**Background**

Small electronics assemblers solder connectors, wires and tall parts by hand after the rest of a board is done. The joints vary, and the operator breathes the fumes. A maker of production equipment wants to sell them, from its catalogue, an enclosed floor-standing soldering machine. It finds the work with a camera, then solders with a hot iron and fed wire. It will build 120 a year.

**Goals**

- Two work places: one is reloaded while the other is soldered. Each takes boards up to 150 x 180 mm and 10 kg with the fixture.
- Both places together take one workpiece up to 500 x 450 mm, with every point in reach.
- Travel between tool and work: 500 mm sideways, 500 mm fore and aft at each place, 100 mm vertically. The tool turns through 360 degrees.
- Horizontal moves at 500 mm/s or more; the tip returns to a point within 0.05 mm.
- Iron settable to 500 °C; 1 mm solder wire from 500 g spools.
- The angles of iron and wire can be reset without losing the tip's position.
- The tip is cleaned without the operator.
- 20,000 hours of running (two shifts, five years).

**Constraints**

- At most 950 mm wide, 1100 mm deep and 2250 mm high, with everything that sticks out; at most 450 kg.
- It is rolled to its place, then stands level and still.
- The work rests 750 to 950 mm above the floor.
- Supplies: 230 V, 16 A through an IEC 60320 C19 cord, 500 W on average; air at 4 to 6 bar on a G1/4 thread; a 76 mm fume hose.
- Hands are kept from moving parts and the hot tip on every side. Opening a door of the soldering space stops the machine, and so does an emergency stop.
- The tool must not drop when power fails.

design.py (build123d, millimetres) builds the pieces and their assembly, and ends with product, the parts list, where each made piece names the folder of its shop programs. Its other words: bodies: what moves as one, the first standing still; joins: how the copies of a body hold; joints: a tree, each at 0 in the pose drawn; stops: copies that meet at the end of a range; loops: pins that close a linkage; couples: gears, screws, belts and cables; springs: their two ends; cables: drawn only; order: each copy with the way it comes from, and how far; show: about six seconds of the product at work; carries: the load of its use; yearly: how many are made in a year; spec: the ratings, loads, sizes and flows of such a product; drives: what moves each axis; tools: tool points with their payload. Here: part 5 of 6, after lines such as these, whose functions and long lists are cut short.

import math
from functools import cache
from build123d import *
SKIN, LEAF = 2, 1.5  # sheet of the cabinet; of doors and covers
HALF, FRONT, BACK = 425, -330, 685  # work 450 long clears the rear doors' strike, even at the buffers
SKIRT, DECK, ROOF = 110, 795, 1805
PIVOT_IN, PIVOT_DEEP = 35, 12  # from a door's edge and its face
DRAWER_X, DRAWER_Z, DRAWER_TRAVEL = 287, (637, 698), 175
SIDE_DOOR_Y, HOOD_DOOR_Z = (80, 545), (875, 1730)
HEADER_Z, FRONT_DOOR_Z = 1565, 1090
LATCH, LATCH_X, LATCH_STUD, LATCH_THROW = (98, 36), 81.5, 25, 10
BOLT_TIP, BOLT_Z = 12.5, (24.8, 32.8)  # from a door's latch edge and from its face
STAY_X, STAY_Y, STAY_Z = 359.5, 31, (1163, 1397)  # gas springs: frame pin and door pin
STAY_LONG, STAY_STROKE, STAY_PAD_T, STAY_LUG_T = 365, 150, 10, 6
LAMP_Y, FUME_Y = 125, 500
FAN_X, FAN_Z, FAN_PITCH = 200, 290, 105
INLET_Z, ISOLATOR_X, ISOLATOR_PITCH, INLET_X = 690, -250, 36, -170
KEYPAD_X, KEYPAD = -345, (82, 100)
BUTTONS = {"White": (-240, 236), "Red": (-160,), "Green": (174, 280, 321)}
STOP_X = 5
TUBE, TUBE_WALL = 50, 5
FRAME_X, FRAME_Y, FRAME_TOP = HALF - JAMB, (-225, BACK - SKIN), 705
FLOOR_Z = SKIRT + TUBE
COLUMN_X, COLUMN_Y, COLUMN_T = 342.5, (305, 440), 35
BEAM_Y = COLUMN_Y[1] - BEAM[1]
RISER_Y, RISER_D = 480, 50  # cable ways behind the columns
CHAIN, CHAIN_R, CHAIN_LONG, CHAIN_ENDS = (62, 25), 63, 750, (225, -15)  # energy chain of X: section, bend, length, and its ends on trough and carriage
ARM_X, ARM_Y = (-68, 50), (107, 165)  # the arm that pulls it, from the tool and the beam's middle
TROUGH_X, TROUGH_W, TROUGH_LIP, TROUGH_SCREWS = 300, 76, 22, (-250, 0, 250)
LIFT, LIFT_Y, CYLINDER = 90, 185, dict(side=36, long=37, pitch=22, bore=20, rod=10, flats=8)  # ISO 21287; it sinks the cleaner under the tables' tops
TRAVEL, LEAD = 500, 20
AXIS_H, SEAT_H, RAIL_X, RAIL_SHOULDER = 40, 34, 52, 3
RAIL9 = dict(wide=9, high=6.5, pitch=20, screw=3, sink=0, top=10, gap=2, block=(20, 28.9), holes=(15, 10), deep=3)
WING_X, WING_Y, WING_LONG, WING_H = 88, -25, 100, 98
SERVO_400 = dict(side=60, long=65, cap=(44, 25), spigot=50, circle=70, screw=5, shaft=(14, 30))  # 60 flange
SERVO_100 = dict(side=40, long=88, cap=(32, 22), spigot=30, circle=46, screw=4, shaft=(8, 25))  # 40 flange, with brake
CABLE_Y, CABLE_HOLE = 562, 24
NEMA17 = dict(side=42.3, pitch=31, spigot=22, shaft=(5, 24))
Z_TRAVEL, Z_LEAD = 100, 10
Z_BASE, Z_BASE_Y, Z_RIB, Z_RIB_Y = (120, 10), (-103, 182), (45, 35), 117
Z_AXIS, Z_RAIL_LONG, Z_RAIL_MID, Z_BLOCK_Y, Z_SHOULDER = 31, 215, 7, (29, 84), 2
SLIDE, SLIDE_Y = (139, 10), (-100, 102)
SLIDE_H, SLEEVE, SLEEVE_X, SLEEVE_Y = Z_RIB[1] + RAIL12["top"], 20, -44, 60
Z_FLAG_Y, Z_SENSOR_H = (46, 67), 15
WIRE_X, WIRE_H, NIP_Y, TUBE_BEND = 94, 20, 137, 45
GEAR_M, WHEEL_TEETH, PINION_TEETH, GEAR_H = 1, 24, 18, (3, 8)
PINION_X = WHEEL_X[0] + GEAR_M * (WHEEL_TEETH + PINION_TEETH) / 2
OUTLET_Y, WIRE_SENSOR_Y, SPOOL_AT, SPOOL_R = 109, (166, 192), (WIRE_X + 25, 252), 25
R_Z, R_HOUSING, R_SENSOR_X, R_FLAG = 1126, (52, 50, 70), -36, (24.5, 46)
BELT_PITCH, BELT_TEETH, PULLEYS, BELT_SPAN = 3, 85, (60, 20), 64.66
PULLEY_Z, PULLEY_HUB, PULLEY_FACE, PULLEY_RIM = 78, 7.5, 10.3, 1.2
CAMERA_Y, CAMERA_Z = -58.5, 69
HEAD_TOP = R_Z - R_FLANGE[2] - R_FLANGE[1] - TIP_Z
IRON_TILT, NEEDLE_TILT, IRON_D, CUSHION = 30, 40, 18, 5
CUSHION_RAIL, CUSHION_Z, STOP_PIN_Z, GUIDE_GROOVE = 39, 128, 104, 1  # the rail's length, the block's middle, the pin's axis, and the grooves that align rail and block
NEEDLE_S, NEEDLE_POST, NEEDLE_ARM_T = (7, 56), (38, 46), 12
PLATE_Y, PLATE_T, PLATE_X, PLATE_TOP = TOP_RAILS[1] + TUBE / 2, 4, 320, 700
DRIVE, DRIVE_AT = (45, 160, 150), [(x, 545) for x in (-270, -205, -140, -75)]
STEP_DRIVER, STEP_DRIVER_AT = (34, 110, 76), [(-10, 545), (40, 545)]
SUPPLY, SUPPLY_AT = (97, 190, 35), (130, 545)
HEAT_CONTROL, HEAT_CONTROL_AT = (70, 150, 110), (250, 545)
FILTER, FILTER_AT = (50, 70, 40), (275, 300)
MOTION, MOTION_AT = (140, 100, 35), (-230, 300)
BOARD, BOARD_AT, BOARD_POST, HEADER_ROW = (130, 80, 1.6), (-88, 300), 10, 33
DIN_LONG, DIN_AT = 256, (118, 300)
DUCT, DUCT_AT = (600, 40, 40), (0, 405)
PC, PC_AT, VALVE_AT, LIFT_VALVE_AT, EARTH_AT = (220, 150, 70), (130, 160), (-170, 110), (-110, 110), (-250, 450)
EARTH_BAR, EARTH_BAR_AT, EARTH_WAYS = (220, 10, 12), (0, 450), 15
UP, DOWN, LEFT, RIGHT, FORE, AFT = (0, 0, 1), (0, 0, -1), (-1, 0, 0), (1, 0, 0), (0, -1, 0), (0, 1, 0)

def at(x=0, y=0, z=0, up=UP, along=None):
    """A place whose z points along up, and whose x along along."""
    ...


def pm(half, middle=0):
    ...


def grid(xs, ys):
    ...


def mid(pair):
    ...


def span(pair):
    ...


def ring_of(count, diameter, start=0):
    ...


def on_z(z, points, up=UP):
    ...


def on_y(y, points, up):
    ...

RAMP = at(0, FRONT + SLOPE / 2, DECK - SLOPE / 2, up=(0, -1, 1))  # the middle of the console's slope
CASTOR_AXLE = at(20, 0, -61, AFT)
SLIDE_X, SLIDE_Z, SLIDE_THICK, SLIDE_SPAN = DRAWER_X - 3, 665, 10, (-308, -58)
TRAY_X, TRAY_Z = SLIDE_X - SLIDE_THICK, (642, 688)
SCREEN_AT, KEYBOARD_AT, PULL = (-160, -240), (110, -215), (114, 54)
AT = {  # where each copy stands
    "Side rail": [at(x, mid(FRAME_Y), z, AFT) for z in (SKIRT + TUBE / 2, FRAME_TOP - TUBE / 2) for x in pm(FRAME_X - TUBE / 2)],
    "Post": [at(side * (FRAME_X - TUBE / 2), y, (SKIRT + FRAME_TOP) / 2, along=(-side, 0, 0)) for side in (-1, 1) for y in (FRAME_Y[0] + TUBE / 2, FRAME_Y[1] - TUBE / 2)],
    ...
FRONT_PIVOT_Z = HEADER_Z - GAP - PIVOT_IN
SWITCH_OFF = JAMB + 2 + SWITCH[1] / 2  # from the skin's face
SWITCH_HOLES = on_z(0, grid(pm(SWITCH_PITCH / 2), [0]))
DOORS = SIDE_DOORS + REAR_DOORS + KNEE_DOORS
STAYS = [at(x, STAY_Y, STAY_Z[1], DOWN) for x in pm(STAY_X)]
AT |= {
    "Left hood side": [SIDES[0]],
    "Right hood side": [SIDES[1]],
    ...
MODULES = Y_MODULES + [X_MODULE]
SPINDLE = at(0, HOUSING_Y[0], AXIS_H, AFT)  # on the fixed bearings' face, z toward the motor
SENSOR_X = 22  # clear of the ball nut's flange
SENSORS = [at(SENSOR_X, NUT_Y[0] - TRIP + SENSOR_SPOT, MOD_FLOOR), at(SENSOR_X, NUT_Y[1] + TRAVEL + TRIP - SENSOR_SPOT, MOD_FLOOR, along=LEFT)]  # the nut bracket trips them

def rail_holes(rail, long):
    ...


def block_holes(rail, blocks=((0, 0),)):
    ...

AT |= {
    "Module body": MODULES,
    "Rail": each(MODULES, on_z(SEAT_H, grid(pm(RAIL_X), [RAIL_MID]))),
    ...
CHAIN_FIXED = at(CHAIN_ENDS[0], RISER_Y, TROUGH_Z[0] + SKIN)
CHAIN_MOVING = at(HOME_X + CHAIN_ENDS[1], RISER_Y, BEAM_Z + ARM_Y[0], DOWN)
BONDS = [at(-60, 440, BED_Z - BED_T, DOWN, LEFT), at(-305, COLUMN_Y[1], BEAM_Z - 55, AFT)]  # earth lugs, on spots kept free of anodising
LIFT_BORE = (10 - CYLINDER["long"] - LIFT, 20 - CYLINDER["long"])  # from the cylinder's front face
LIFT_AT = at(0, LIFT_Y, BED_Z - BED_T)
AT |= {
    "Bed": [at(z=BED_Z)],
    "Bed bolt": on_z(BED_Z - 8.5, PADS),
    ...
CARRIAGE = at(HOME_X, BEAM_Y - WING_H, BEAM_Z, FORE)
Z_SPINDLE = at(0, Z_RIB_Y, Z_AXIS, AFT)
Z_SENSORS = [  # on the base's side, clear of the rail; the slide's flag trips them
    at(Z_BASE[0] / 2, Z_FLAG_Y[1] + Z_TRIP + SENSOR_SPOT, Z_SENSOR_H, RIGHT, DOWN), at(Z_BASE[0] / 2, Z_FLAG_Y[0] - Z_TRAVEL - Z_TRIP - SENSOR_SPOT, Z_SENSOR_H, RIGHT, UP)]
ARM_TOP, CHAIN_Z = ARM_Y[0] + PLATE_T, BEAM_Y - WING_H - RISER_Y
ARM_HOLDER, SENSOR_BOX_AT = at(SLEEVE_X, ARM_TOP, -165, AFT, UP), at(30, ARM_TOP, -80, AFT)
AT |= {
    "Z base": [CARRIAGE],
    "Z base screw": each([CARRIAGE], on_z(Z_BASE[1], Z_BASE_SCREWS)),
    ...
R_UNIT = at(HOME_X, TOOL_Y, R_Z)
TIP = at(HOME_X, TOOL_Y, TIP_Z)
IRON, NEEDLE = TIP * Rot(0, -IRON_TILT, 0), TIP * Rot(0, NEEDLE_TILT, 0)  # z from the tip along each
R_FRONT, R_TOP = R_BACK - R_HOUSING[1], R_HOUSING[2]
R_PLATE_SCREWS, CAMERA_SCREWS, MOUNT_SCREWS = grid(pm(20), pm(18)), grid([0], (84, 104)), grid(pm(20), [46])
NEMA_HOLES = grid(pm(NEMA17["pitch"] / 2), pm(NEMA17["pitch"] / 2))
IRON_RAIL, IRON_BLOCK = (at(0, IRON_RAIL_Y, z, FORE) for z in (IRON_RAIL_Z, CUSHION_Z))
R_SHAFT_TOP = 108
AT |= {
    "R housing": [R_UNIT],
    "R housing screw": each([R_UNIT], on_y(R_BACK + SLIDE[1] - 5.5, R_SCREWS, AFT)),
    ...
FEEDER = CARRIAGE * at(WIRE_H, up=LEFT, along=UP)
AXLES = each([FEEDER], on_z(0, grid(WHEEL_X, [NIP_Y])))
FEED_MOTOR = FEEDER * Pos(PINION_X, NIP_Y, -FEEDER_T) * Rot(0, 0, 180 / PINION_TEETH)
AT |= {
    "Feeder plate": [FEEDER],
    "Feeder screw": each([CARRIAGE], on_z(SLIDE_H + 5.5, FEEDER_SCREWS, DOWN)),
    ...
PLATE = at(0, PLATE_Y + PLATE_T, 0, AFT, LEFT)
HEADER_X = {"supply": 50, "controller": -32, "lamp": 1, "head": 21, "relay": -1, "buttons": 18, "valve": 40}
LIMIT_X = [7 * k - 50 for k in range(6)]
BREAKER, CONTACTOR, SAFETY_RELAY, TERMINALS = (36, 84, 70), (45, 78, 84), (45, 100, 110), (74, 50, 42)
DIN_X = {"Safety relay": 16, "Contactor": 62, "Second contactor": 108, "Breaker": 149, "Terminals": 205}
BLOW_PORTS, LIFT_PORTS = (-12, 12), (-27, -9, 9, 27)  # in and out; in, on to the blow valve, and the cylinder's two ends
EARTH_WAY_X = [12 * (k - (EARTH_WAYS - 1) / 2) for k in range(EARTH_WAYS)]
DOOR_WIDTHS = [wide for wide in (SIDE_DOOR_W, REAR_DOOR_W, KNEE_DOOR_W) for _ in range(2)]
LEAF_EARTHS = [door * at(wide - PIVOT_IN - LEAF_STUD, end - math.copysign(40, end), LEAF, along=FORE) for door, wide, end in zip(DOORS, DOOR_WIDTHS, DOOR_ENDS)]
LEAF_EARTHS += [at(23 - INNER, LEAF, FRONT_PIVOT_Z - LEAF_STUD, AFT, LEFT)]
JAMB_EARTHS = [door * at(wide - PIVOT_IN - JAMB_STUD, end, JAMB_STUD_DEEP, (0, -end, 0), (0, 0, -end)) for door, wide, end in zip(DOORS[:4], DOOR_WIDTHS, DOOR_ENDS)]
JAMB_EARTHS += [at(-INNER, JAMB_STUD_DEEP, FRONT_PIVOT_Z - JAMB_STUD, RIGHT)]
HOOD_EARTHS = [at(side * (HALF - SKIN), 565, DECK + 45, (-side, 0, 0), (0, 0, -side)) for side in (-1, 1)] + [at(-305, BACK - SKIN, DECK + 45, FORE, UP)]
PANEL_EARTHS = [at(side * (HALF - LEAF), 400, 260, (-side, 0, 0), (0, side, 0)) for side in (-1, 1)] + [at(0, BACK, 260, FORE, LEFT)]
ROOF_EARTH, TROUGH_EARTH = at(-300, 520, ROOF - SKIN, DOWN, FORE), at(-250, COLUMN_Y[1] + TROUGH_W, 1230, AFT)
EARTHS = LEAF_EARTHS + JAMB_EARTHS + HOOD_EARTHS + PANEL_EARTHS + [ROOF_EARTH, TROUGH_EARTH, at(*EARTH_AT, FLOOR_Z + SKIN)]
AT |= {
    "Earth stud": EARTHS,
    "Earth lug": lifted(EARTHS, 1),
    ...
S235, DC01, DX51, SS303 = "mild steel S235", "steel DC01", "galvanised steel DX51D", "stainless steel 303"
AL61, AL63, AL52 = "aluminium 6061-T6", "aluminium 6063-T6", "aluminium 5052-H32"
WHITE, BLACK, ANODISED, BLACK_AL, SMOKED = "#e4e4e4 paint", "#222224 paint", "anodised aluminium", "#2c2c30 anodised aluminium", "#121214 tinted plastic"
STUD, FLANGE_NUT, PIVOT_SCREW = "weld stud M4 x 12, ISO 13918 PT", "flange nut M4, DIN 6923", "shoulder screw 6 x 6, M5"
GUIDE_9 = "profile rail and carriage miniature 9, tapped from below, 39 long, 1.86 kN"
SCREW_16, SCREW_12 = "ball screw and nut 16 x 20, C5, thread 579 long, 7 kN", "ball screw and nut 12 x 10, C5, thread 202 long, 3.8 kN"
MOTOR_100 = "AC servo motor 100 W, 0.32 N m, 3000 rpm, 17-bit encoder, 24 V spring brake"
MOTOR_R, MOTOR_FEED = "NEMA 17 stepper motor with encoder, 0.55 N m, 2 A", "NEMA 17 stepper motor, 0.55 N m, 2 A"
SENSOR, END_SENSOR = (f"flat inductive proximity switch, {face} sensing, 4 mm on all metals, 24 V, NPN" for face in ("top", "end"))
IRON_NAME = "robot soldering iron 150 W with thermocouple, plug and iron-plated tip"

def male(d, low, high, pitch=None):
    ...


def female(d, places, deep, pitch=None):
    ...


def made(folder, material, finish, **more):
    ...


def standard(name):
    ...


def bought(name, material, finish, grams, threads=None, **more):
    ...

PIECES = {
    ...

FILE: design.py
    "Z retainer": made("z_retainer", S235, "zinc steel"),
    "Z retainer screw": standard("ISO7380 M3x10"),
    "Z screw": bought(SCREW_12, "bearing steel", "bright steel", 180, male(8, 14, 22, 1)),
    "Z nut": bought(SCREW_12, "bearing steel", "grey steel", 100),
    "Z lock nut": bought("self-locking bearing nut M8x1", "steel", "black steel", 5, female(8, [at(z=6)], 6, 1)),
    "Z coupling": bought("disc coupling 20 x 28 with clamp hubs, bores 6 and 8, 1.2 N m", "aluminium", "aluminium", 19),
    "Z servo": bought(MOTOR_100, "steel", "black paint", 560),
    "Z servo rotor": bought(MOTOR_100, "steel", "ground steel", 140),
    "Z servo screw": standard("ISO4762 M4x16"),
    "Z nut bracket": made("z_nut_bracket", AL61, BLACK_AL),
    "Z nut screw": standard("ISO4762 M4x16"),
    "Z slide": made("z_slide", AL61, ANODISED),
    "Z block screw": standard("ISO4762 M3x10"),
    "Z bracket screw": standard("ISO4762 M4x16"),
    "Z flag": made("z_flag", DX51, "zinc steel"),
    "Z flag screw": standard("ISO7380 M3x8"),
    "Sleeve holder": bought("holder for 20 mm cable sleeve", "PA6", "black plastic", 12),
    "Sleeve holder screw": standard("ISO7380 M4x12"),
    "Conduit arm": made("conduit_arm", DX51, "zinc steel"),
    "Arm screw": standard("ISO4762 M5x12"),
    "Conduit holder": bought("holder for 20 mm cable sleeve", "PA6", "black plastic", 12),
    "Sensor box": bought("sensor distribution box, 6 sockets M8, 24 V", "PBT", "black plastic", 70),
    "Holder screw": standard("ISO7380 M4x10"),
    "R housing": made("r_housing", AL61, BLACK_AL),
    "R housing screw": standard("ISO4762 M5x16"),
    "R bearing outer": standard("BEARING 6804"),
    "R bearing inner": standard("BEARING 6804"),
    "R shaft": made("r_shaft", "steel C45", "blackened steel", threads=male(20, 97, R_SHAFT_TOP, 1)),
    "R spacer": made("r_spacer", SS303, "stainless steel"),
    "R motor plate": made("r_motor_plate", AL61, ANODISED),
    "R plate screw": standard("ISO7380 M4x12"),
    "R sensor": bought(END_SENSOR, "PBT", "#e0a020 plastic", 5),
    "R sensor screw": standard("ISO7380 M3x10"),
    "R motor": bought(MOTOR_R, "steel", "black paint", 430, female(3, on_z(0, NEMA_HOLES), 4.5)),
    "R motor shaft": bought(MOTOR_R, "steel", "ground steel", 8),
    "R motor screw": standard("ISO4762 M3x10"),
    "Large pulley": bought("timing pulley HTD 3M, 60 teeth, 9 mm belt, bore 20", "aluminium", "aluminium", 85, female(3, [at(18, 0, PULLEY_HUB / 2, RIGHT)], 8)),
    "Small pulley": bought("timing pulley HTD 3M, 20 teeth, 9 mm belt, bore 5", "aluminium", "aluminium", 11, female(3, [at(7, 0, PULLEY_HUB / 2, RIGHT)], 4.5)),
    "Pulley set screw": standard("ISO4026 M3x5"),
    "Belt": bought(f"timing belt round-tooth {BELT_PITCH} mm, 9 wide, endless, {BELT_PITCH * BELT_TEETH} long, {BELT_TEETH} teeth", "rubber", "black rubber", 5, flexible=True),
    "R lock nut": bought("self-locking bearing nut M20x1", "steel", "black steel", 19, female(20, [at(z=6)], 6, 1)),
    "Camera mount": made("camera_mount", AL61, BLACK_AL),
    "Mount screw": standard("ISO4762 M5x20"),
    "Camera": bought("industrial camera 5 megapixel, GigE, C-mount, 24 V 3 W", "aluminium", "#24407a paint", 70, female(3, on_y(14.5, [(x, z - CAMERA_Z) for x, z in CAMERA_SCREWS], AFT), 4.5) + female(25.4, [at(up=DOWN)], 5, 0.794)),
    "Camera screw": standard("ISO4762 M3x10"),
    "Lens": bought("C-mount lens 25 mm", "aluminium", "black paint", 65, male(25.4, 0, 4, 0.794)),
    "Ring light": bought("LED ring light 60 with shield, 24 V 4 W", "aluminium", "black paint", 70, female(3, [at(0, -22, -43, FORE)], 8)),
    "Light set screw": standard("ISO4026 M3x8"),
    "Head block": made("head_block", AL61, ANODISED),
    "R flag": made("r_flag", DX51, "zinc steel"),
    "R flag screw": standard("ISO7380 M3x8"),
    "Head screw": standard("ISO4762 M4x16"),
    "Head dowel": standard("ISO2338 6x12"),
    "Arc": made("arc", AL61, ANODISED),
    "Neck screw": standard("ISO4762 M5x16"),
    "Arc screw": standard("ISO4762 M5x20"),
    "Arc washer": standard("ISO7089 M5"),
    "Arc dowel": standard("ISO2338 6x12"),
    "Iron slide": made("iron_slide", AL61, BLACK_AL),
    "Stop pin": standard("ISO2338 6x20"),
    "Iron rail": bought(GUIDE_9, "bearing steel", "ground steel", 15, female(3, on_z(0, grid([0], rail_holes(RAIL9, CUSHION_RAIL)), DOWN), 4.5)),
    "Iron rail screw": standard("ISO4762 M3x8"),
    "Iron block": bought(GUIDE_9, "bearing steel", "ground steel", 16, female(3, on_z(RAIL9["top"], block_holes(RAIL9)), RAIL9["deep"])),
    "Iron clamp": made("iron_clamp", "phenolic laminate", "#6a3c1c plastic"),
    "Iron block screw": standard("ISO4762 M3x8"),
    "Clamp cap": made("clamp_cap", "phenolic laminate", "#6a3c1c plastic"),
    "Clamp screw": standard("ISO4762 M4x25"),
    "Iron": bought(IRON_NAME, "stainless steel 304", "stainless steel", 120),
    "Iron tip": bought(IRON_NAME, "copper", "nickel", 2.7),
    "Cushion spring": made("cushion_spring", "spring steel", "bright steel"),
    "Needle holder": made("needle_holder", AL61, BLACK_AL),
    "Needle": bought("solder feed needle for 1 mm wire, shank M6, grips 4 mm tube", "stainless steel 304", "stainless steel", 5, male(6, 30, NEEDLE_S[1])),
    "Needle washer": standard("ISO7089 M6"),
    "Needle nut": standard("ISO4035 M6"),
    "Feeder plate": made("feeder_plate", AL61, ANODISED),
    "Feeder screw": standard("ISO4762 M5x16"),
    "Feed motor": bought(MOTOR_FEED, "steel", "black paint", 360, female(3, on_z(0, NEMA_HOLES), 4.5)),
    "Feed motor shaft": bought(MOTOR_FEED, "steel", "ground steel", 8),
    "Feed motor screw": standard("ISO4762 M3x10"),
    "Pinion": made("pinion", "brass C360", "brass"),
    "Pinion set screw": standard("ISO4026 M3x5"),
    "Guide wheel": made("guide_wheel", "stainless steel 420", "ground steel"),
    "Scoring wheel": made("scoring_wheel", "stainless steel 420", "ground steel"),
    "Wheel bearing outer": standard("BEARING 625"),
    "Wheel bearing inner": standard("BEARING 625"),
    "Short sleeve": bought("spacer sleeve 5.2 x 8 x 3", "steel", "zinc steel", 0.7),
    "Long sleeve": bought("spacer sleeve 5.2 x 8 x 10", "steel", "zinc steel", 2.3),
    "Fixed axle": standard("ISO4762 M5x30"),
    "Sliding axle": standard("ISO4762 M5x40"),
    "Axle washer": standard("ISO7089 M5"),
    "Axle nut": standard("ISO4032 M5"),
    "Gap screw": standard("ISO4017 M4x20"),
    "Gap nut": standard("ISO4032 M4"),
    "Outlet block": made("outlet_block", AL61, BLACK_AL),
    "Outlet screw": standard("ISO4762 M3x20"),
    "Outlet nozzle": made("outlet_nozzle", "brass C360", "brass", threads=male(6, 2, 14)),
    "Tube fitting": bought("push-in pneumatic fitting M6, 4 mm tube, straight, 10 bar", "brass", "nickel", 8, male(6, -5, 0)),
    "Jam sensor": bought("optical wire motion sensor, 24 V", "PBT", "black plastic", 12),
    "Wire sensor": bought("inductive ring sensor, bore 3, 24 V", "PBT", "#e0a020 plastic", 12),
    "Wire sensor screw": standard("ISO7380 M3x10"),
    "Spool spindle": made("spool_spindle", AL61, ANODISED, threads=male(6, -10, -2)),
    "Spool": bought("spool of solder wire 1 mm, 500 g", "tin", "tin", 530),
    "Spool screw": bought("flat knurled thumb screw M6 x 12", "steel", "black steel", 30, male(6, -12, 0)),
    "Earth stud": bought("earthing weld stud M4 x 12 with a 12 mm flange", "mild steel S235", "copper", 2, male(4, 1, 12)),
    "Earth lug": bought("ring terminal for 2.5 mm2 earth wire", "copper", "tin", 2),
    "Earth nut": bought(FLANGE_NUT, "steel", "zinc steel", 1.4, female(4, [at(z=4.6)], 4.6)),
    "Bonding lug": bought("ring terminal for 2.5 mm2 earth wire", "copper", "tin", 2),
    "Bonding screw": standard("ISO4762 M4x10"),
    "Earth bar": bought("earth bar with 15 screw terminals", "brass", "brass", 205),
    "Earth bar screw": standard("ISO4762 M4x16"),
    "Electrical plate": made("electrical_plate", DX51, "zinc steel"),
    "Plate screw": standard("ISO7380 M5x10"),
    "Plate foot screw": standard("ISO7380 M4x8"),
    "Servo drive": bought("AC servo drive 230 V 400 W, 2.8 A, 10 A peak, with safe torque off and brake output", "ABS", "#3a3c40 plastic", 900),
    "Stepper driver": bought("stepper driver 24 V 3 A with safe torque off", "aluminium", "black paint", 250),
    "Power supply": bought("enclosed power supply 230 V to 24 V 200 W", "aluminium", "aluminium", 620),
    "Heat controller": bought("soldering controller 230 V 150 W, 0 to 500 C, with thermal cut-out", "steel", "grey paint", 1800),
    "Mains filter": bought("mains filter 250 V 16 A", "steel", "tin", 230),
    "Motion controller": bought("motion controller, 6 axes, 24 inputs, 24 V 10 W", "steel", "black paint", 480),
    "Case screw": standard("ISO7380 M4x8"),
    "DIN rail": bought("top-hat rail 35 x 7.5, 256 long", "steel", "zinc steel", 87),
    "DIN rail screw": standard("ISO7380 M4x6"),
    "Safety relay": bought("safety relay, 2 channels, 24 V, monitored reset, instant and delayed contacts, for DIN rail", "PA6", "#e0c010 plastic", 330),
    "Contactor": bought("contactor 230 V 18 A with mirror contact, coil 24 V, for DIN rail", "PA6", "#50545a plastic", 480),
    "Breaker": bought("circuit breaker, 2 poles, 230 V 16 A, for DIN rail", "PA6", "white plastic", 230),
    "Terminals": bought("12 terminal blocks 2.5 mm2 with earth terminals, for DIN rail", "PA6", "grey plastic", 110),
    "Duct": bought("slotted wiring duct 40 x 40, 600 long", "PVC", "grey plastic", 130),
    "Duct screw": standard("ISO7380 M4x6"),
    "Board post": bought("hexagon spacer M3 x 10, male and female", "brass", "brass", 2, male(3, -6, 0) + female(3, [at(z=BOARD_POST)], 6)),
    "Interface board": made("interface_board", "FR4", "green plastic"),
    "Board screw": standard("ISO7380 M3x6"),
    "Computer": bought("fanless industrial PC, 24 V 45 W", "aluminium", "#44484e paint", 2400),
    "Computer screw": standard("ISO7380 M4x6"),
    "Blow valve": bought("solenoid valve 2/2, G1/8, 10 bar, 24 V 3 W", "aluminium", "aluminium", 130),
    "Lift valve": bought("solenoid valve 5/2, spring return, G1/8, 10 bar, 24 V 3 W", "aluminium", "aluminium", 190),
    "Valve screw": standard("ISO4762 M4x25"),
}


def copies(*names, of=(0, 1)):
    """All copies of these pieces, or the k-th of n equal shares."""
    k, n = of
    return [f"{name}-{i + 1}" for name in names for i in range(len(AT[name]) * k // n, len(AT[name]) * (k + 1) // n)]


def place_of(copy):
    name, number = copy.rsplit("-", 1)
    return AT[name][int(number) - 1]


def point(frame, x=0, y=0, z=0):
    return [round(v, 3) for v in (frame * Pos(x, y, z)).position]


def way(frame, direction=UP):
    return [round(v, 5) + 0 for v in (frame * Pos(*direction)).position - frame.position]


def joined(these, that, how):
    return [[copy, that, how] for copy in these]


def paired(these, those, how):
    """Each copy with its own partner; several may share one."""
    return [[copy, those[k * len(those) // len(these)], how] for k, copy in enumerate(these)]


def put(these, direction=UP, travel=60):
    return [{"put": these, "from": list(direction), "travel": travel}]


def along_axes(these, travel=40, direction=UP):
    """Screws, nuts and pins, each along its own axis."""
    ways = {}
    for copy in these:
        ways.setdefault(tuple(way(place_of(copy), direction)), []).append(copy)
    return [step for axis, same in ways.items() for step in put(same, axis, travel)]


def reached(these, travel, inward=0, toward=0, rise=0):
    """One at a time inside the cabinet: along its own axis, then toward the middle of the hood's depth and up, then in from its side."""
    steps = []
    for copy in these:
        x, y, _ = place_of(copy).position
        moves = [way(place_of(copy), (0, 0, travel)), [0, math.copysign(toward, BACK / 2 - y), rise], [math.copysign(inward, -x), 0, 0]]
        steps.append({"put": [copy], "path": [move for move in moves if any(move)]})
    return steps


def group(name, steps, direction=UP, travel=60, path=None):
    """Built aside, then put in."""
    return [{"group": name, "steps": steps}, {"put": ["@" + name], "path": path} if path else put(["@" + name], direction, travel)[0]]


def first(*these):
    return [{"put": list(these)}]


AXES = ("y1", "y2", "x")
SADDLES = ("left table", "right table", "carriage")
DOOR_NAMES = ("left door", "right door", "left rear door", "right rear door", "left knee door", "right knee door")
LEAVES = copies("Side door", "Rear door", "Knee door")
PANES = copies("Side pane", "Rear pane", "Front pane")
LATCH_BODIES = copies("Latch", "Knee latch")
STRIKES = [*copies("Hood strike"), "Hood strike-3", "Knee strike-1", "Knee strike-1"]
SKINS, HOOD_SIDES, HOOD_RIMS = (copies(f"Left {name}", f"Right {name}") for name in ("skin", "hood side", "hood rim"))
EARTHED = [*LEAVES, "Front door-1", *HOOD_SIDES, "Hood back-1", "Hood back-1", HOOD_RIMS[0], *HOOD_SIDES, "Hood back-1", *copies("Left panel", "Right panel", "Rear panel", "Roof", "Trough", "Floor")]
SWITCH_SEATS = [seat for seat in (*HOOD_SIDES, "Hood back-1", "Hood back-1", HOOD_RIMS[0]) for _ in SWITCH_HOLES]


def carried(name, hosts, host):
    """The copies of a piece that sit on one host."""
    return [copy for copy, other in zip(copies(name), hosts) if other == host]


def earths(host):
    return [copy for name in ("Earth stud", "Earth lug", "Earth nut") for copy in carried(name, EARTHED, host)]


ON_SADDLE = ("Saddle", "Rail block", "Block screw", "Bracket screw", "Nut bracket", "Ball nut", "Nut screw", "Wing dowel")
ON_SCREW = ("Ball screw", "Fixed bearing inner", "Floating bearing inner", "Circlip", "Lock nut", "Coupling", "Servo rotor")
ON_GLAZED = ("Pane stud", "Pane nut", "Door actuator", "Actuator stud", "Actuator nut")

BODIES = {
    "frame": ["Bed-1"],
    **{SADDLES[k]: copies(*ON_SADDLE, of=(k, 3)) + copies("Table", "Table screw", of=(k, 2)) for k in range(2)},
    "carriage": copies(*ON_SADDLE, of=(2, 3)) + copies("Chain screw", of=(1, 2)) + copies(
        "Z base", "Z base screw", "Z rail", "Z rail screw", "Z sensor", "Z sensor screw", "Z drive block", "Z drive screw", "Z drive dowel", "Z bearing outer",
        "Z retainer", "Z retainer screw", "Z servo", "Z servo screw", "Conduit arm", "Arm screw", "Conduit holder", "Sensor box", "Holder screw", "Chain moving end"),
    **{f"{axis} screw": copies(*ON_SCREW, of=(k, 3)) for k, axis in enumerate(AXES)},
    "cleaner": copies(
        "Lift rod", "Cleaner carrier", "Carrier washer", "Carrier screw", "Box magnet", "Catch box", "Catch cheek", "Nozzle post", "Nozzle post screw", "Air jet", "Jet set screw"),
    "z screw": copies("Z screw", "Z bearing inner", "Z lock nut", "Z coupling", "Z servo rotor"),

    "slide": copies(
        "Z slide", "Z rail block", "Z block screw", "Z nut", "Z nut bracket", "Z nut screw", "Z bracket screw", "Z buffer", "Z flag", "Z flag screw",
        "R housing", "R housing screw", "R bearing outer", "R motor plate", "R plate screw", "R sensor", "R sensor screw", "R motor", "R motor screw", "Belt",
        "Camera mount", "Mount screw", "Camera", "Camera screw", "Lens", "Ring light", "Light set screw", "Sleeve holder", "Sleeve holder screw",
        "Feeder plate", "Feeder screw", "Feed motor", "Feed motor screw", "Wheel bearing inner", "Short sleeve", "Long sleeve", "Fixed axle", "Sliding axle", "Axle washer",
        "Axle nut", "Gap screw", "Gap nut", "Outlet block", "Outlet screw", "Outlet nozzle", "Tube fitting", "Jam sensor", "Wire sensor", "Wire sensor screw", "Spool spindle", "Spool screw"),
    "r rotor": ["R motor shaft-1", "Small pulley-1", "Pulley set screw-2"],
    "head": ["Pulley set screw-1"] + copies(
        "R shaft", "R bearing inner", "R spacer", "Large pulley", "R lock nut", "Head block", "R flag", "R flag screw", "Head screw", "Head dowel", "Neck screw", "Iron slide",
        "Stop pin", "Iron rail", "Iron rail screw", "Cushion spring"),
    "iron": copies(
        "Arc", "Iron block", "Iron block screw", "Arc screw", "Arc washer", "Arc dowel", "Iron clamp", "Clamp cap", "Clamp screw", "Iron", "Iron tip",
        "Needle holder", "Needle", "Needle washer", "Needle nut"),
    "pinion": copies("Pinion", "Feed motor shaft", "Pinion set screw"),
    "guide wheel": ["Guide wheel-1", *copies("Wheel bearing outer", of=(0, 2))],
    "scoring wheel": ["Scoring wheel-1", *copies("Wheel bearing outer", of=(1, 2))],
    "spool": ["Spool-1"],
    "stop head": ["Stop head-1"],
    **{f"castor wheel {k + 1}": [wheel] for k, wheel in enumerate(copies("Castor wheel"))},
    "drawer": copies("Drawer tray", "Tray nut", "Drawer front", "Drawer pull", "Pull screw", "Pull nut", "Drawer rail", "Drawer rail screw", "Touch screen", "Screen screw", "Keyboard") + ["Lead grommet-2"],
    "front door": copies("Front door", "Front pane", "Handle", "Handle screw", "Stay lug") + copies(*ON_GLAZED, of=(4, 5)) + copies("Stay washer", "Stay pin", of=(1, 2)) + earths("Front door-1"),
    **{f"stay {part} {k + 1}": [f"Stay {part}-{k + 1}"] for k in range(2) for part in ("tube", "rod")},
    **{name: [LEAVES[k], LATCH_BODIES[k], *earths(LEAVES[k])] + copies("Latch stud", "Latch nut", of=(k, 6)) + ([PANES[k]] + copies(*ON_GLAZED, of=(k, 5)) if k < 4 else []) for k, name in enumerate(DOOR_NAMES)},
    **{f"{name} bolt": [f"Latch bolt-{k + 1}"] for k, name in enumerate(DOOR_NAMES)},
}

LOW_SIDE_RAILS, TOP_SIDE_RAILS = copies("Side rail", of=(0, 2)), copies("Side rail", of=(1, 2))
LOW_CROSS_RAILS, TOP_CROSS_RAILS = copies("Cross rail")[:2], copies("Cross rail")[2:]
PIVOT_SEATS = [*[side for side in HOOD_SIDES for _ in range(2)], *["Hood back-1"] * 4, *["Knee wall-1"] * 4, *HOOD_RIMS]
JOINS = [  # screws on moving bodies, pivot screws and set screws take medium thread locker
    # MIG fillets on the frame, stitch welds on the skins, ground flush where they show
    *paired(copies("Post"), LOW_SIDE_RAILS, "weld"), *paired(copies("Post"), TOP_SIDE_RAILS, "weld"),
    *[[cross, rail, "weld"] for crosses, rails in ((LOW_CROSS_RAILS, LOW_SIDE_RAILS), (TOP_CROSS_RAILS, TOP_SIDE_RAILS)) for cross in crosses for rail in rails],
    *[[pad, TOP_CROSS_RAILS[k % 3], "weld"] for k, pad in enumerate(copies("Bed pad"))],
    *paired(copies("Front foot plate"), LOW_SIDE_RAILS, "weld"), *paired(copies("Rear foot plate"), LOW_SIDE_RAILS, "weld"),
    *paired(copies("Front foot plate"), SKINS, "weld"), *paired(copies("Rear foot plate"), SKINS, "weld"),
    *joined(LOW_CROSS_RAILS, "Floor-1", "weld"),
    *[[skin, other, "weld"] for skin in SKINS for other in ("Console-1", "Knee wall-1", "Rear skin-1")],
    ["Rear skin-1", LOW_CROSS_RAILS[1], "weld"], ["Console-1", "Knee wall-1", "weld"],
    *joined(copies("Knee strike", "Slide bracket"), "Knee wall-1", "weld"),
    *paired(HOOD_RIMS, HOOD_SIDES, "weld"), *paired(copies("Hood strike"), [*HOOD_SIDES, "Hood back-1"], "weld"), *paired(copies("Stay pad"), HOOD_RIMS, "weld"),
    ["Air recess-1", "Left panel-1", "weld"], ["Drawer front-1", "Drawer tray-1", "weld"], *joined(copies("Catch cheek"), "Catch box-1", "weld"),
    *joined(copies("Stay lug"), "Front door-1", "weld"),
    # stud welds, which leave no mark on the doors' faces
    *[join for studs in ("Pane stud", "Actuator stud") for join in paired(copies(studs), [*LEAVES[:4], "Front door-1"], "weld")],
    *paired(copies("Latch stud"), LEAVES, "weld"), *paired(copies("Earth stud"), EARTHED, "weld"),
    # clinch nuts, bushes, dowels and bearings
    *paired(copies("Panel nut"), SKINS, "press"), *paired(copies("Hood nut"), SKINS, "press"), *joined(copies("Knee pivot nut"), "Knee wall-1", "press"),
    *paired(copies("Rim nut"), HOOD_RIMS, "press"), *paired(copies("Side pivot nut"), HOOD_SIDES, "press"), *joined(copies("Rear pivot nut"), "Hood back-1", "press"),
    *paired(copies("Switch nut"), SWITCH_SEATS, "press"), *paired(copies("Bracket nut"), copies("Slide bracket"), "press"),
    *[join for nuts, sheet in (
        ("Air unit nut", "Air recess"), ("Floor nut", "Floor"), ("Hatch nut", "Rear skin"), ("Control nut", "Console"), ("Tray nut", "Drawer tray"),
        ("Spigot nut", "Roof"), ("Bed bush", "Bed"), ("Beam bush", "Beam"), ("Z drive dowel", "Z base"), ("Head dowel", "Head block"), ("Stop pin", "Iron slide"),
        ("Inlet boot", "Mains inlet")) for join in joined(copies(nuts), f"{sheet}-1", "press")],
    *paired(copies("Housing dowel"), copies("Module body"), "press"), *paired(copies("End dowel"), copies("Module body"), "press"),
    *paired(copies("Beam dowel"), copies("Column"), "press"), *paired(copies("Arc dowel"), copies("Iron clamp", "Needle holder"), "press"),
    *paired(copies("Module dowel"), ["Bed-1", "Bed-1", "Beam-1"], "press"), *joined(copies("Column dowel"), "Bed-1", "press"), *paired(copies("Wing dowel"), copies("Saddle"), "press"),
    *joined(copies("R bearing outer"), "R housing-1", "press"), *paired(copies("Wheel bearing outer"), copies("Guide wheel", "Scoring wheel"), "press"),
    ["R bearing inner-2", "R shaft-1", "press"],
    # clamps and clips
    *paired(copies("Circlip"), copies("Ball screw"), "snap"),
    *paired(copies("Coupling", "Z coupling"), copies("Ball screw", "Z screw"), "clamp"), *paired(copies("Coupling", "Z coupling"), copies("Servo rotor", "Z servo rotor"), "clamp"),
    *joined(copies("Safety relay", "Contactor", "Breaker", "Terminals"), "DIN rail-1", "snap"),
    *paired(copies("White button cap", "Red button cap", "Green button cap"), copies("Button"), "press"),
    # the catch box's magnet, and self-adhesive washers and strip
    ["Box magnet-1", "Cleaner carrier-1", "glue"], ["Catch box-1", "Box magnet-1", "magnet"], ["Deck seal-1", "Rear skin-1", "glue"],
    *paired(copies("Panel spacer"), SKINS, "glue"), *paired(copies("Pivot washer"), PIVOT_SEATS[0::2], "glue"), *paired(copies("Thin pivot washer"), PIVOT_SEATS[1::2], "glue"),
    *paired(copies("Stay washer"), copies("Stay pad", "Stay lug"), "glue"),
    ["Keyboard-1", "Drawer tray-1", "rests"],
]


def joint(name, kind, on, moves, frame, direction, limits=None, **more):
    return {"name": name, "type": kind, "on": on, "moves": moves, "at": point(frame), "axis": way(frame, direction), **({"range": limits} if limits else {}), **more}


DOOR_SWINGS, FRONT_SWING = (142, 142, 142, 142, 90, 90), 85
JOINTS = [
    *[joint(axis, "slide", "frame", SADDLES[k], MODULES[k] * Pos(0, WING_Y, SEAT_H), AFT, [0, TRAVEL], **({"after": {"cleaner": LIFT}} if k < 2 else {})) for k, axis in enumerate(AXES)],
    joint("z", "slide", "carriage", "slide", CARRIAGE * Pos(0, mid(Z_BLOCK_Y), Z_RIB[1]), FORE, [0, Z_TRAVEL]),
    joint("r", "hinge", "slide", "head", R_UNIT, UP, [-180, 180]),
    joint("feed", "hinge", "slide", "pinion", FEED_MOTOR, UP),
    # The cleaner is drawn raised, as it stands to blow the tip clean. Only when its reed switch says it is down do the tables move, or Z go down anywhere else
    joint("cleaner", "slide", "frame", "cleaner", LIFT_AT * Pos(0, 0, LIFT_BORE[1] / 2), DOWN, [0, LIFT]),
    *[joint(f"{axis} screw", "hinge", "frame", f"{axis} screw", MODULES[k] * SPINDLE, UP) for k, axis in enumerate(AXES)],
    joint("z screw", "hinge", "carriage", "z screw", CARRIAGE * Z_SPINDLE, UP),
    joint("r rotor", "hinge", "slide", "r rotor", R_UNIT * Pos(BELT_SPAN, 0, R_TOP), UP),
    *[joint(name, "hinge", "slide", name, axle, UP) for name, axle in zip(("guide wheel", "scoring wheel"), AXLES)],
    joint("spool", "hinge", "slide", "spool", FEEDER * Pos(*SPOOL_AT, 0), UP),
    joint("cushion", "slide", "head", "iron", TIP * IRON_BLOCK, AFT, [0, CUSHION]),
    joint("stop", "slide", "frame", "stop head", place_of("Stop head-1"), DOWN, [0, 4]),
    *[joint(f"castor {k + 1}", "hinge", "frame", f"castor wheel {k + 1}", place * CASTOR_AXLE, UP) for k, place in enumerate(AT["Castor"])],
    joint("drawer", "slide", "frame", "drawer", at(0, mid(SLIDE_SPAN), SLIDE_Z), FORE, [0, DRAWER_TRAVEL]),
    joint("front door", "hinge", "frame", "front door", at(0, PIVOT_DEEP, FRONT_PIVOT_Z), LEFT, [0, FRONT_SWING]),
    *[joint(f"stay eye {k + 1}", "hinge", "front door", f"stay tube {k + 1}", STAYS[k], RIGHT) for k in range(2)],
    *[joint(f"stay {k + 1}", "slide", f"stay tube {k + 1}", f"stay rod {k + 1}", STAYS[k], UP, [STAY_LONG - STAY_STROKE - span(STAY_Z), STAY_LONG - span(STAY_Z)]) for k in range(2)],
    *[joint(f"{name} bolt", "slide", name, f"{name} bolt", DOORS[k] * Pos(LATCH_X, 0, mid(BOLT_Z)), RIGHT, [0, LATCH_THROW]) for k, name in enumerate(DOOR_NAMES)],
    *[joint(name, "hinge", "frame", name, DOORS[k] * Pos(DOOR_WIDTHS[k] - PIVOT_IN, 0, PIVOT_DEEP), FORE, [0, DOOR_SWINGS[k]], after={f"{name} bolt": LATCH_THROW}) for k, name in enumerate(DOOR_NAMES)],
]
STOPS = [
    {"joint": "cushion", "at": 0, "between": ["Arc-1", "Stop pin-1"]}, {"joint": "cushion", "at": CUSHION, "between": ["Arc-1", "Head block-1"]},
    *[{"joint": "cleaner", "at": end, "between": ["Lift rod-1", "Lift cylinder-1"]} for end in (0, LIFT)],
    {"joint": "drawer", "at": 0, "between": ["Drawer rail-1", "Cabinet rail-1"]},
    {"joint": "front door", "at": 0, "between": ["Front door-1", "Stay pad-1"]},
    *[{"joint": name, "at": 0, "between": [LEAVES[k], STRIKES[k]]} for k, name in enumerate(DOOR_NAMES)],
]
COUPLES = [
    *[{"follows": f"{axis} screw", "drive": axis, "ratio": -360 / LEAD, "between": copies("Ball screw", "Ball nut", of=(k, 3)), "unit": True} for k, axis in enumerate(AXES)],
    {"follows": "z screw", "drive": "z", "ratio": 360 / Z_LEAD, "between": ["Z screw-1", "Z nut-1"], "unit": True},
    {"follows": "r rotor", "drive": "r", "between": ["Small pulley-1", "Large pulley-1"], "belt": "Belt-1"},
    {"follows": "guide wheel", "drive": "feed", "ratio": -PINION_TEETH / WHEEL_TEETH, "between": ["Guide wheel-1", "Pinion-1"]},
    {"follows": "scoring wheel", "drive": "guide wheel", "ratio": -1, "between": ["Scoring wheel-1", "Guide wheel-1"]},
]


def thrust(torque, lead):
    """Newtons from a motor's torque through a ball screw of 90% efficiency."""
    return round(torque * 2 * math.pi * 0.9 / (lead / 1000))


DRIVES = [
    *[{"joint": axis, "by": copies("Servo", "Servo rotor", of=(k, 3)), "rated": thrust(1.27, LEAD), "peak": thrust(3.8, LEAD), "speed": 650} for k, axis in enumerate(AXES)],
    {"joint": "z", "by": ["Z servo-1", "Z servo rotor-1"], "rated": thrust(0.32, Z_LEAD), "peak": thrust(0.95, Z_LEAD), "speed": 400, "brake": True},
    {"joint": "r", "by": ["R motor-1", "R motor shaft-1"], "rated": 0.8, "peak": 1.5, "speed": 300},
    {"joint": "feed", "by": ["Feed motor-1", "Feed motor shaft-1"], "rated": 0.35, "peak": 0.5, "speed": 330},
    {"joint": "cleaner", "by": ["Lift cylinder-1", "Lift rod-1"], "rated": 118, "peak": 157, "speed": 300},  # at 5 bar: pulling, and pushing
]


def cable(d, finish, *legs):
    """A leg is a body and corner points on it. Corners are rounded to their own radius, or to 3.2 diameters; the cable flexes from one leg to the next."""
    through = []
    for body, *corners in legs:
        radii, corners = [corner[3] if len(corner) > 3 else 3.2 * d for corner in corners], [Vector(corner[:3]) for corner in corners]
        ways = [(b - a).normalized() for a, b in zip(corners, corners[1:])]
        spots = [(corners[0], ways[0])]
        for corner, radius, a, b in zip(corners[1:], radii[1:], ways, ways[1:]):
            cut = radius * math.tan(math.radians(a.get_angle(b) / 2))
            spots += [(corner - a * cut, a), (corner + b * cut, b)]
        through += [[body, [round(v, 2) for v in spot], [round(v, 4) + 0 for v in heading]] for spot, heading in (*spots, (corners[-1], ways[-1]))]
    return {"d": d, "finish": finish, "through": through}


def bent(radius, corners):
    return [(*corner, radius) for corner in corners]


def fixed(d, finish, *corners):
    return cable(d, finish, ("frame", *corners))


def on(frame, *corners):
    return [point(frame, *corner) for corner in corners]


def plug(size, centre, row, across=0):
    """A plug on a unit's face: row -1 is the lowest, 1 the highest."""
    return point(PLATE, centre[0] + across, centre[1] + row * 0.35 * size[1], size[2])


def terminal(name, size, poles, pole, row):
    return point(PLATE, DIN_X[name] + size[0] * ((pole + 0.5) / poles - 0.5), DIN_AT[1] + row * 0.39 * size[1], 0.7 * size[2])


def header(x, row):
    return point(PLATE, BOARD_AT[0] + x, BOARD_AT[1] + row * HEADER_ROW, BOARD_POST + BOARD[2])


def lane(k):
    """Where the k-th wire lies in the duct: its y and z."""
    return PLATE_Y + PLATE_T + 8 + 6 * (k // 5 % 5), DUCT_AT[1] + 6.5 * (k % 5 - 2)


def to_duct(start, k):
    """Out of a plug, and down or up into the duct."""
    (x, y, z), (deep, high) = start, lane(k)
    out = max(y + 42, PLATE_Y + 95)
    return [start, (x, out, z), (x, out, high), (x, deep, high)]


def out_of_duct(start, k, x):
    return [*to_duct(start, k), (x, *lane(k))]


ORANGE, GREY, DARK, BLUE, EARTH = "#e07018 plastic", "grey plastic", "black plastic", "#2860c0 plastic", "#70b020 plastic"
X_DRIVE, Y2_DRIVE, Y1_DRIVE, Z_DRIVE = (lambda row, across=0, centre=centre: plug(DRIVE, centre, row, across) for centre in DRIVE_AT)
R_DRIVER, FEED_DRIVER = (lambda row, across=0, centre=centre: plug(STEP_DRIVER, centre, row, across) for centre in STEP_DRIVER_AT)
supply, heater = (lambda row, across=0, unit=unit: plug(*unit, row, across) for unit in ((SUPPLY, SUPPLY_AT), (HEAT_CONTROL, HEAT_CONTROL_AT)))
mains_filter, motion = (lambda row, across=0, unit=unit: plug(*unit, row, across) for unit in ((FILTER, FILTER_AT), (MOTION, MOTION_AT)))
relay, contactor, second_contactor, breaker, strip = (lambda pole, row, unit=unit: terminal(*unit, pole, row) for unit in (
    ("Safety relay", SAFETY_RELAY, 6), ("Contactor", CONTACTOR, 4), ("Second contactor", CONTACTOR, 4), ("Breaker", BREAKER, 2), ("Terminals", TERMINALS, 12)))
SERVO_DRIVES = (Y1_DRIVE, Y2_DRIVE, X_DRIVE, Z_DRIVE)
MAINS = 8  # 3 x 1.5 mm2, which the 16 A breaker protects
LINKS = [  # on the electrical plate, through the duct
    *[(MAINS, DARK, a, b) for a, b in (
        (breaker(0, -1), mains_filter(-1)), (mains_filter(1), strip(7, 1)), (strip(10, -1), supply(-1)), (strip(9, 1), contactor(0, 1)), (contactor(0, -1), second_contactor(3, 1)),
        *[(second_contactor(k, -1), drive(-1)) for k, drive in enumerate(SERVO_DRIVES)], (second_contactor(3, -1), heater(-1)))],
    (4, BLUE, supply(0), strip(6, 1)), (3, BLUE, strip(5, 1), relay(0, 1)), (3, BLUE, strip(4, 1), motion(-1, -20)),
    (3, BLUE, strip(3, 1), header(HEADER_X["supply"], 1)), (4, BLUE, strip(2, 1), R_DRIVER(-1)), (4, BLUE, R_DRIVER(-1, 6), FEED_DRIVER(-1)),
    # from the safety relay: each contactor's coil and mirror contact; safe torque off for each drive, with the Z brake's supply; the stop signal
    (4, GREY, relay(2, 1), contactor(2, 1)), (4, GREY, relay(3, 1), second_contactor(1, 1)),
    *[(4, GREY, relay(4, 1), drive(-1, 10)) for drive in SERVO_DRIVES], (3, GREY, relay(4, -1), R_DRIVER(-1, -8)), (3, GREY, R_DRIVER(0, 6), FEED_DRIVER(-1, -8)),
    (3, GREY, relay(5, -1), header(HEADER_X["relay"], -1)),
    *[(4, GREY, motion(1, 12 * k - 32), drive(0, -8)) for k, drive in enumerate((*SERVO_DRIVES, R_DRIVER, FEED_DRIVER))],
    (4, GREY, motion(0, 20), header(HEADER_X["controller"], 1)), (4, GREY, motion(0, 35), heater(0)),
]
RISER_X, UNDER_BED, OVER_DECK = COLUMN_X, FRAME_TOP - TUBE - 15, DECK + 8
FRONT_BAY, SLOT_Z = 351, 202  # wires pass the plate at its edges, and through its slot
SLEEVE_MOUTH = (SLEEVE_X, ARM_TOP + 15, ARM_HOLDER.position.Z - 12)
RESET_X = BUTTONS["White"][1]
SLEEVE_END = point(CARRIAGE, SLEEVE_X, SLEEVE_Y - 12, SLIDE_H + SLIDE[1] + 15)


def servo_leads(k):
    """Power and encoder leads from a drive, and the leads of the axis's two limit switches."""
    frame, drive, leads = MODULES[k], SERVO_DRIVES[k], []
    for d, finish, start, (u, v) in ((7, ORANGE, drive(1), (-5, 0)), (5, GREY, drive(0, 8), (5, 0))):
        x, y, _ = point(frame, u, CABLE_Y + v)
        motor = on(frame, (u, CABLE_Y + v, AXIS_H - SERVO_400["cap"][0] / 2))
        if k < 2:
            leads.append(fixed(d, finish, start, (start[0], y - 10 - 2 * u - 30 * k, start[2]), (x, y, start[2] + 45), *motor))
        else:
            drop = (x + u, COLUMN_Y[1] + 20)
            leads.append(fixed(d, finish, start, (start[0], RISER_Y + 6, start[2]), (RISER_X + u, RISER_Y + 6, start[2]), (RISER_X + u, RISER_Y - 10, 850), (*drop, 1000), (x, drop[1], motor[0][2]), *motor))
    for n, sensor in enumerate(SENSORS):
        y, high = point(sensor, 0, -5)[1], 10 + 3.5 * n
        inside = on(frame, (SENSOR_X + 5, y, high), (37, y, high), (37, CABLE_Y + 7, high), (-3 * n, CABLE_Y + 7, high))
        x, y, z = inside[-1]
        down = [(x, y, DUCT_AT[1] + 20 * n)] if k < 2 else [(x, COLUMN_Y[1] + 10, z), (RISER_X + 6 * n, RISER_Y - 14, 1000), (RISER_X + 6 * n, RISER_Y + 12, 700), (RISER_X + 6 * n, RISER_Y + 12, 380)]
        end = header(LIMIT_X[2 * k + n], -1)
        leads.append(fixed(3, DARK, *inside, *down, (end[0], 430, end[2]), end))
    return leads


def chain_loop(across):
    """From the energy chain's lower run, round its bend, up to its moving end."""
    (near, y, low), (far, _, high) = point(CHAIN_FIXED, 0, across, CHAIN[1] / 2), point(CHAIN_MOVING, z=CHAIN[1] / 2)
    x = (near + far - CHAIN_LONG + math.pi * CHAIN_R) / 2
    return [(x + 1, y, low), *bent(CHAIN_R - 0.1, [(x - CHAIN_R, y, low), (x - CHAIN_R, y, high)]), (far - CHAIN[1] / 2, y, high)]


def to_head(d, finish, k, start, *corners):
    """From a socket up the right riser, into the k-th lane of the energy chain, and on by corners on the carriage."""
    loop, (u, v) = chain_loop(7 * k - 21), ring_of(6, 11)[k] if k < 6 else (0, 0)
    (_, y, z), spot, row = loop[0], (RISER_X - 14 + u, RISER_Y - 2 + v), 490 + 6 * k
    base = [start, (start[0], row, start[2]), (RISER_X - 80, row, 470 - 6 * k), (*spot, 470 - 6 * k), (*spot, 1095), (TROUGH_X + 20, y, 1160), (TROUGH_X + 20, y, z), (CHAIN_ENDS[0], y, z)]
    out = [(ARM_X[1] + 25, high, BEAM_Y - WING_H - y) for high in (ARM_Y[0] - CHAIN[1] / 2, max(135, corners[0][1]))]
    return cable(d, finish, ("frame", *base), ("carriage", *loop[:-1], *on(CARRIAGE, *out, *corners)))


def into_sleeve(k):
    (x, y, z), (u, v) = SLEEVE_MOUTH, ring_of(4, 9)[k]
    return (x + u, y + v, z - 32), (x + u, y + v, z)


def on_carriage(d, finish, *corners):
    return cable(d, finish, ("carriage", *on(CARRIAGE, *corners)))


def on_slide(d, *corners):
    """From the sleeve's end, by corners about the R axis."""
    x, y, z = SLEEVE_END
    return ("slide", (x, y, z), (x, y, z - 4 * d), *on(R_UNIT, *corners))


def hood_lead(d, side, k, end, *corners):
    """From a switch or the lamp, down a riser to the plate."""
    x, y = side * RISER_X + 15 * math.cos(k), RISER_Y + 15 * math.sin(k)
    return fixed(d, GREY, *corners, (x, y, OVER_DECK + 25), (x, y, 440 - 6 * k), (end[0], 440, end[2]), end)


def to_console(d, start, k, end, deep):
    """Round the plate's edge, forward inside the right leg, and across to a unit in the console."""
    x, y, row = FRONT_BAY - 4 * k, 4 * k - 240, 20 + k % 5
    return fixed(d, GREY, *out_of_duct(start, row, x), (x, 60, lane(row)[1]), (x, 60, UNDER_BED), (x, y, UNDER_BED), (x, y, FRAME_TOP), (end, y, FRAME_TOP), point(RAMP, end, 0, -deep))


def through_slot(d, finish, start, k, x, *corners):
    return fixed(d, finish, start, (start[0], 440 + 6 * k, start[2]), (x, 440 + 6 * k, SLOT_Z), *corners)


def off_lug(place, out):
    return on(place, (0, 18, 3.8), (0, 34, 3.8), (0, 34, out))


def to_bar(k, side=1):
    """Into the k-th way of the earth bar, from the rear or from the front."""
    return on(at(*EARTH_BAR_AT, FLOOR_Z + SKIN + EARTH_BAR[2] / 2), (EARTH_WAY_X[k], side * 50, 0), (EARTH_WAY_X[k], side * EARTH_BAR[1] / 2, 0))


def hood_earth(place, side, k, bar_way, *corners):
    """From a stud in the hood, down a riser to the earth bar."""
    x, y = side * RISER_X + 15 * math.cos(k), RISER_Y + 15 * math.sin(k)
    return fixed(4, EARTH, *off_lug(place, 40), *corners, (x, y, min(place.position.Z, OVER_DECK + 40)), (x, y, 300), (to_bar(bar_way)[0][0], 540, 190), *to_bar(bar_way))


def air_port(valve, port, high):
    """Up out of a valve's fitting."""
    return [(valve[0], valve[1] + port, z) for z in (FLOOR_Z + SKIN + 36, high)]


PC_REAR = PC_AT[1] + PC[1] / 2
# Supply: 230 V 16 A by inlet, main switch, breaker and filter to the terminals; every mains lead is 1.5 mm2.
#   Earth: from the inlet to the earth bar, and from there to the terminals, the bed, the beam, and a stud on the base, the trough, the roof, each panel, each door and each wall
#     of the hood. Columns, decks and modules are bolted bare on bare to bed and beam; the servos have their earth in their power leads.
#   230 V through two contactors in series: four servo drives (2.8 A, 10 A peak; orange power lead and grey encoder lead each) and the heat controller (150 W; iron lead with thermocouple and tip earth).
#   24 V 8.3 A from the power supply: PC (45 W), touch screen, keypad, motion controller, camera, fans, safety relay, interface board, the servo drives' control circuits,
#     and two stepper drivers (R 2 A with its encoder, feed 2 A). So every encoder keeps its count through a stop.
#   24 V through the safety relay's delayed contacts: both contactors' coils, the safe torque off inputs of all six drives, the Z brake (by the Z drive's brake output) and the dump valve.
#   Interface board, 24 V: inputs for limit switches, wire sensors, the cleaner's reed switch, five buttons and the stop signal; outputs for the lamp, ring light, blow valve and lift valve.
#   The stop button and five door switches feed the safety relay. Its instant contact makes the controller brake all axes and end the program; 0.3 s later the delayed contacts
#     take the torque off, drop the contactors, set the Z brake and vent the air. It arms again only by the right white button, and only if both contactors have dropped.
#   The leads of Z, R, feeder, camera and iron lie side by side in the energy chain, power and signals apart; a 20 mm sleeve takes those of the slide on.
CABLES = [
    fixed(MAINS, DARK, (INLET_X - 6, BACK - 24, INLET_Z), (INLET_X - 6, 555, INLET_Z), (ISOLATOR_X + 5, 555, INLET_Z), (ISOLATOR_X + 5, BACK - 31.6, INLET_Z)),
    fixed(MAINS, DARK, (ISOLATOR_X - 5, BACK - 31.6, INLET_Z), (ISOLATOR_X - 5, 555, INLET_Z), (ISOLATOR_X - 5, 555, breaker(1, 1)[2]), (breaker(1, 1)[0], 470, breaker(1, 1)[2]), breaker(1, 1)),
    fixed(4, EARTH, (INLET_X + 6, BACK - 24, INLET_Z), (INLET_X + 6, 570, INLET_Z), (EARTH_WAY_X[6], 545, 260), *to_bar(6)),
    fixed(4, EARTH, *off_lug(EARTHS[-1], 30), (EARTH_WAY_X[3], 530, 200), *to_bar(3)),
    fixed(4, EARTH, strip(8, -1), (strip(8, -1)[0], 400, strip(8, -1)[2]), *to_bar(5, -1)),
    fixed(4, EARTH, *off_lug(BONDS[0], 100), (EARTH_WAY_X[13], 545, 260), *to_bar(13)),
    *[fixed(4, EARTH, *off_lug(place, 60), *to_bar(k, side)) for place, k, side in zip(PANEL_EARTHS, (2, 12, 8), (-1, -1, 1))],
    *[hood_earth(place, *route) for place, route in zip(HOOD_EARTHS, ((-1, 0.5, 4), (1, 4.4, 11), (-1, 5.6, 10)))],
    hood_earth(ROOF_EARTH, -1, 4.6, 0, (-365, 550, ROOF - 42), (-365, 550, OVER_DECK + 80)), hood_earth(TROUGH_EARTH, -1, 5.95, 1, (-300, 556, 1000)), hood_earth(BONDS[1], -1, 5.3, 14, (-330, 480, 1000)),
    *[cable(4, EARTH, ("frame", *off_lug(jamb, 25)), (door, *off_lug(leaf, 22)[::-1]))
      for door, jamb, leaf in zip((*DOOR_NAMES[:4], "front door"), JAMB_EARTHS, LEAF_EARTHS[:4] + LEAF_EARTHS[6:])],
    *[cable(4, EARTH, ("frame", *to_bar(k, -1)[::-1], (EARTH_WAY_X[k] - 20, 360, SLOT_Z), (EARTH_WAY_X[k] - 20, 45, SLOT_Z), (side * 150, 35, 260), (side * 180, 20, 260)),
            (door, *off_lug(leaf, 22)[::-1])) for door, leaf, side, k in zip(DOOR_NAMES[4:], LEAF_EARTHS[4:], (-1, 1), (7, 9))],
    *[fixed(d, finish, *to_duct(a, k), *to_duct(b, k)[::-1]) for k, (d, finish, a, b) in enumerate(LINKS)],
    *[lead for k in range(3) for lead in servo_leads(k)],
    *[cable(6, DARK, ("frame", *on(CHAIN_FIXED, *[(-CHAIN[1] / 2 - s, across, CHAIN[1] / 2) for s in (0, 2)])), ("carriage", *chain_loop(across))) for across in pm(CHAIN[0] / 2 - 3)],
    to_head(6, ORANGE, 0, Z_DRIVE(1), (0, 250, -90), (0, 250, Z_AXIS - SERVO_100["side"] / 2)),
    *[to_head(d, finish, k + 1, start, *into_sleeve(k)) for k, (d, finish, start) in enumerate(((5, GREY, R_DRIVER(1)), (4, GREY, FEED_DRIVER(1)), (5, DARK, heater(1))))],
    to_head(5, GREY, 4, header(HEADER_X["head"], 1), (30, 135, -170), (30, 122, -140), (30, 122, -118)),
    to_head(5, GREY, 5, Z_DRIVE(0, 8), (0, 281, -90), (0, 281, Z_AXIS - SERVO_100["cap"][0] / 2)),
    to_head(5, GREY, 6, (PC_AT[0] - 40, PC_REAR, SLOT_Z), *into_sleeve(3)),
    on_carriage(3, DARK, (37, 137, -58), (37, 150, -58), (62, 150, -30), (62, 125, Z_SENSOR_H), (62, Z_SENSORS[0].position.Y + 13, Z_SENSOR_H)),
    on_carriage(3, DARK, (37, 137, -80), (37, 155, -80), (66, 155, -30), (62, 110, 3), (62, -40, 3), (62, Z_SENSORS[1].position.Y, Z_SENSOR_H - 5)),
    *[on_carriage(3, DARK, (x, 137, z), (x, 150 + 4 * k, z), (-20, 145 + 4 * k, -215), (SLEEVE_X + 4 * k - 6, 132, -215), (SLEEVE_X + 2 * k - 3, 130, SLEEVE_MOUTH[2]))
      for k, (x, z) in enumerate(((23, -102), (23, -80), (23, -58), (37, -102)))],
    cable(SLEEVE, DARK, ("carriage", *on(CARRIAGE, SLEEVE_MOUTH, (*SLEEVE_MOUTH[:2], -85), (SLEEVE_X, 230, -85))), ("slide", point(CARRIAGE, SLEEVE_X, 280, SLIDE_H + SLIDE[1] + 15), SLEEVE_END)),
    cable(5, GREY, on_slide(5, (-30, -36, 126), (BELT_SPAN, -45, 126), (BELT_SPAN, -45, 18), (BELT_SPAN, -NEMA17["side"] / 2, 18))),
    cable(5, GREY, on_slide(5, (-40, CAMERA_Y, 138), (0, CAMERA_Y, 138), (0, CAMERA_Y, CAMERA_Z + 42))),
    cable(4, GREY, on_slide(4, (-36, -30, 140), (60, -45, 140), point(R_UNIT.inverse() * FEEDER, PINION_X, NIP_Y - NEMA17["side"] / 2, -40))),
    *[cable(3, DARK, on_slide(3, (-22 - 4 * n, -30, 138), *on(R_UNIT.inverse() * FEEDER, (WIRE_X + 26, y + 5, 42 + 4 * n), (WIRE_X + 26, y + 5, 12), (WIRE_X + 6, y + 5, 12)))) for n, y in enumerate(WIRE_SENSOR_Y)],
    cable(3, DARK, on_slide(3, (-48, -30, 125), (-48, CAMERA_Y, 15), (-30, CAMERA_Y, 15))),
    cable(3, DARK, on_slide(3, (-60, 0, 110), (-60, 0, 3), (R_SENSOR_X - 8, 0, 3))),
    cable(5, DARK, on_slide(5, (-2.7, 0, 130), (-2.7, 0, 100)), ("head", *on(TIP, (-2.7, 0, HEAD_TOP), (-2.7, 0, 115), (-40, -45, 115), (-67, -38, 137))),
          ("iron", *on(IRON, (0, -24, 178), (0, 0, 178), (0, 0, 146)))),
    # solder wire, from the spool through the nip and a PTFE tube to the tip; the tube's bends are gentler than the spool's
    cable(1, "tin", ("slide", *on(FEEDER, (WIRE_X, SPOOL_AT[1], WIRE_H), (WIRE_X, OUTLET_Y - 26, WIRE_H)))),
    cable(4, "white plastic", ("slide", *bent(TUBE_BEND, on(FEEDER, (WIRE_X, OUTLET_Y - 24, WIRE_H), (WIRE_X, OUTLET_Y - 49, WIRE_H)) + on(R_UNIT, (2.8, 0, 118), (2.8, 0, 100)))),
          ("head", *bent(TUBE_BEND, on(TIP, (2.8, 0, HEAD_TOP), (2.8, 0, 128), (25.5, 0, 113.4)))), ("iron", *on(NEEDLE, (0, 0, NEEDLE_S[1] + 2), (0, 0, NEEDLE_S[1] - 13)))),
    cable(1, "tin", ("iron", *on(NEEDLE, (0, 0, 12), (0, 0, 1.5)))),
    # hood
    hood_lead(5, -1, 0, header(HEADER_X["lamp"], 1), (0, LAMP_Y, ROOF + 20), (0, LAMP_Y, ROOF - 25), (-365, 560, ROOF - 25), (-365, 560, OVER_DECK + 60)),
    hood_lead(4, -1, 4.2, relay(1, 1), (-360, SWITCH_OFF, FRONT_DOOR_Z + 17), (-360, SWITCH_OFF, OVER_DECK), (-366, 200, OVER_DECK), (-366, 450, OVER_DECK + 40)),
    *[hood_lead(4, side, 5, relay(1, 1), (side * 385, 200, HOOD_DOOR_Z[0] + 14), (side * 367, 200, HOOD_DOOR_Z[0] + 14), (side * 367, 455, HOOD_DOOR_Z[0] + 14)) for side in (-1, 1)],
    *[hood_lead(4, side, 1.6 + side * 0.6, relay(1, 1), (side * 70, BACK - 40, HOOD_DOOR_Z[1] - 14), (side * 70, BACK - 57, HOOD_DOOR_Z[1] - 14), (side * 367, BACK - 57, HOOD_DOOR_Z[1] - 14), (side * 367, BACK - 57, OVER_DECK + 50)) for side in (-1, 1)],
    # console and drawer
    to_console(5, relay(1, -1), 0, STOP_X, 37.5),

    to_console(5, motion(-1, 20), 1, KEYPAD_X, 26),
    *[to_console(3, relay(2, -1) if x == RESET_X else header(HEADER_X["buttons"] + 2 * k - 5, -1), 2 + k, x, 32.5) for k, x in enumerate(sorted(sum(BUTTONS.values(), ()), reverse=True))],
    *[cable(d, DARK, ("frame", (PC_AT[0] + u, PC_AT[1] - PC[1] / 2, 200), (PC_AT[0] + u, 55, 200), (PC_AT[0] + u, 55, 637 + u), (PC_AT[0] + u, -42, 637 + u), (PC_AT[0] - 40, -42, 637 + u)),
            ("drawer", (-60 + u, -58, TRAY_Z[0] + 25), (-60 + u, -90, TRAY_Z[0] + 25), (x, -100, TRAY_Z[0] + 9), (x, y, TRAY_Z[0] + 9)))
      for d, u, x, y in ((5, -4, SCREEN_AT[0], SCREEN_AT[1] + 78), (4, 4, KEYBOARD_AT[0], KEYBOARD_AT[1] + 60))],
    # PC, fans and air; grey leads are sheathed, with two cores or more
    through_slot(4, BLUE, strip(2, -1), 0, PC_AT[0] - 70, (PC_AT[0] - 70, PC_REAR, SLOT_Z)),
    through_slot(5, GREY, motion(-1), 1, PC_AT[0] + 50, (PC_AT[0] + 50, PC_REAR, SLOT_Z)),
    *[fixed(4, GREY, strip(k, -1), (strip(k, -1)[0], 560, FAN_Z - 10), (x, 560, FAN_Z + 90), (x, BACK - 12, FAN_Z + 90), (x, BACK - 12, FAN_Z + 60)) for k, x in enumerate(pm(FAN_X))],
    *[through_slot(4, GREY, header(HEADER_X["valve"] + u, -1), 2, x, (x, 250, SLOT_Z), (x, 225, 180), (x, y + ports[-1] + 50, 180))
      for u, (x, y), ports in ((4, VALVE_AT, BLOW_PORTS), (0, LIFT_VALVE_AT, LIFT_PORTS))],
    through_slot(3, DARK, header(HEADER_X["valve"] - 4, -1), 1, 0, (0, 240, SLOT_Z), *on(LIFT_AT, (0, 19.5, -200), (0, 19.5, LIFT_BORE[0]))),
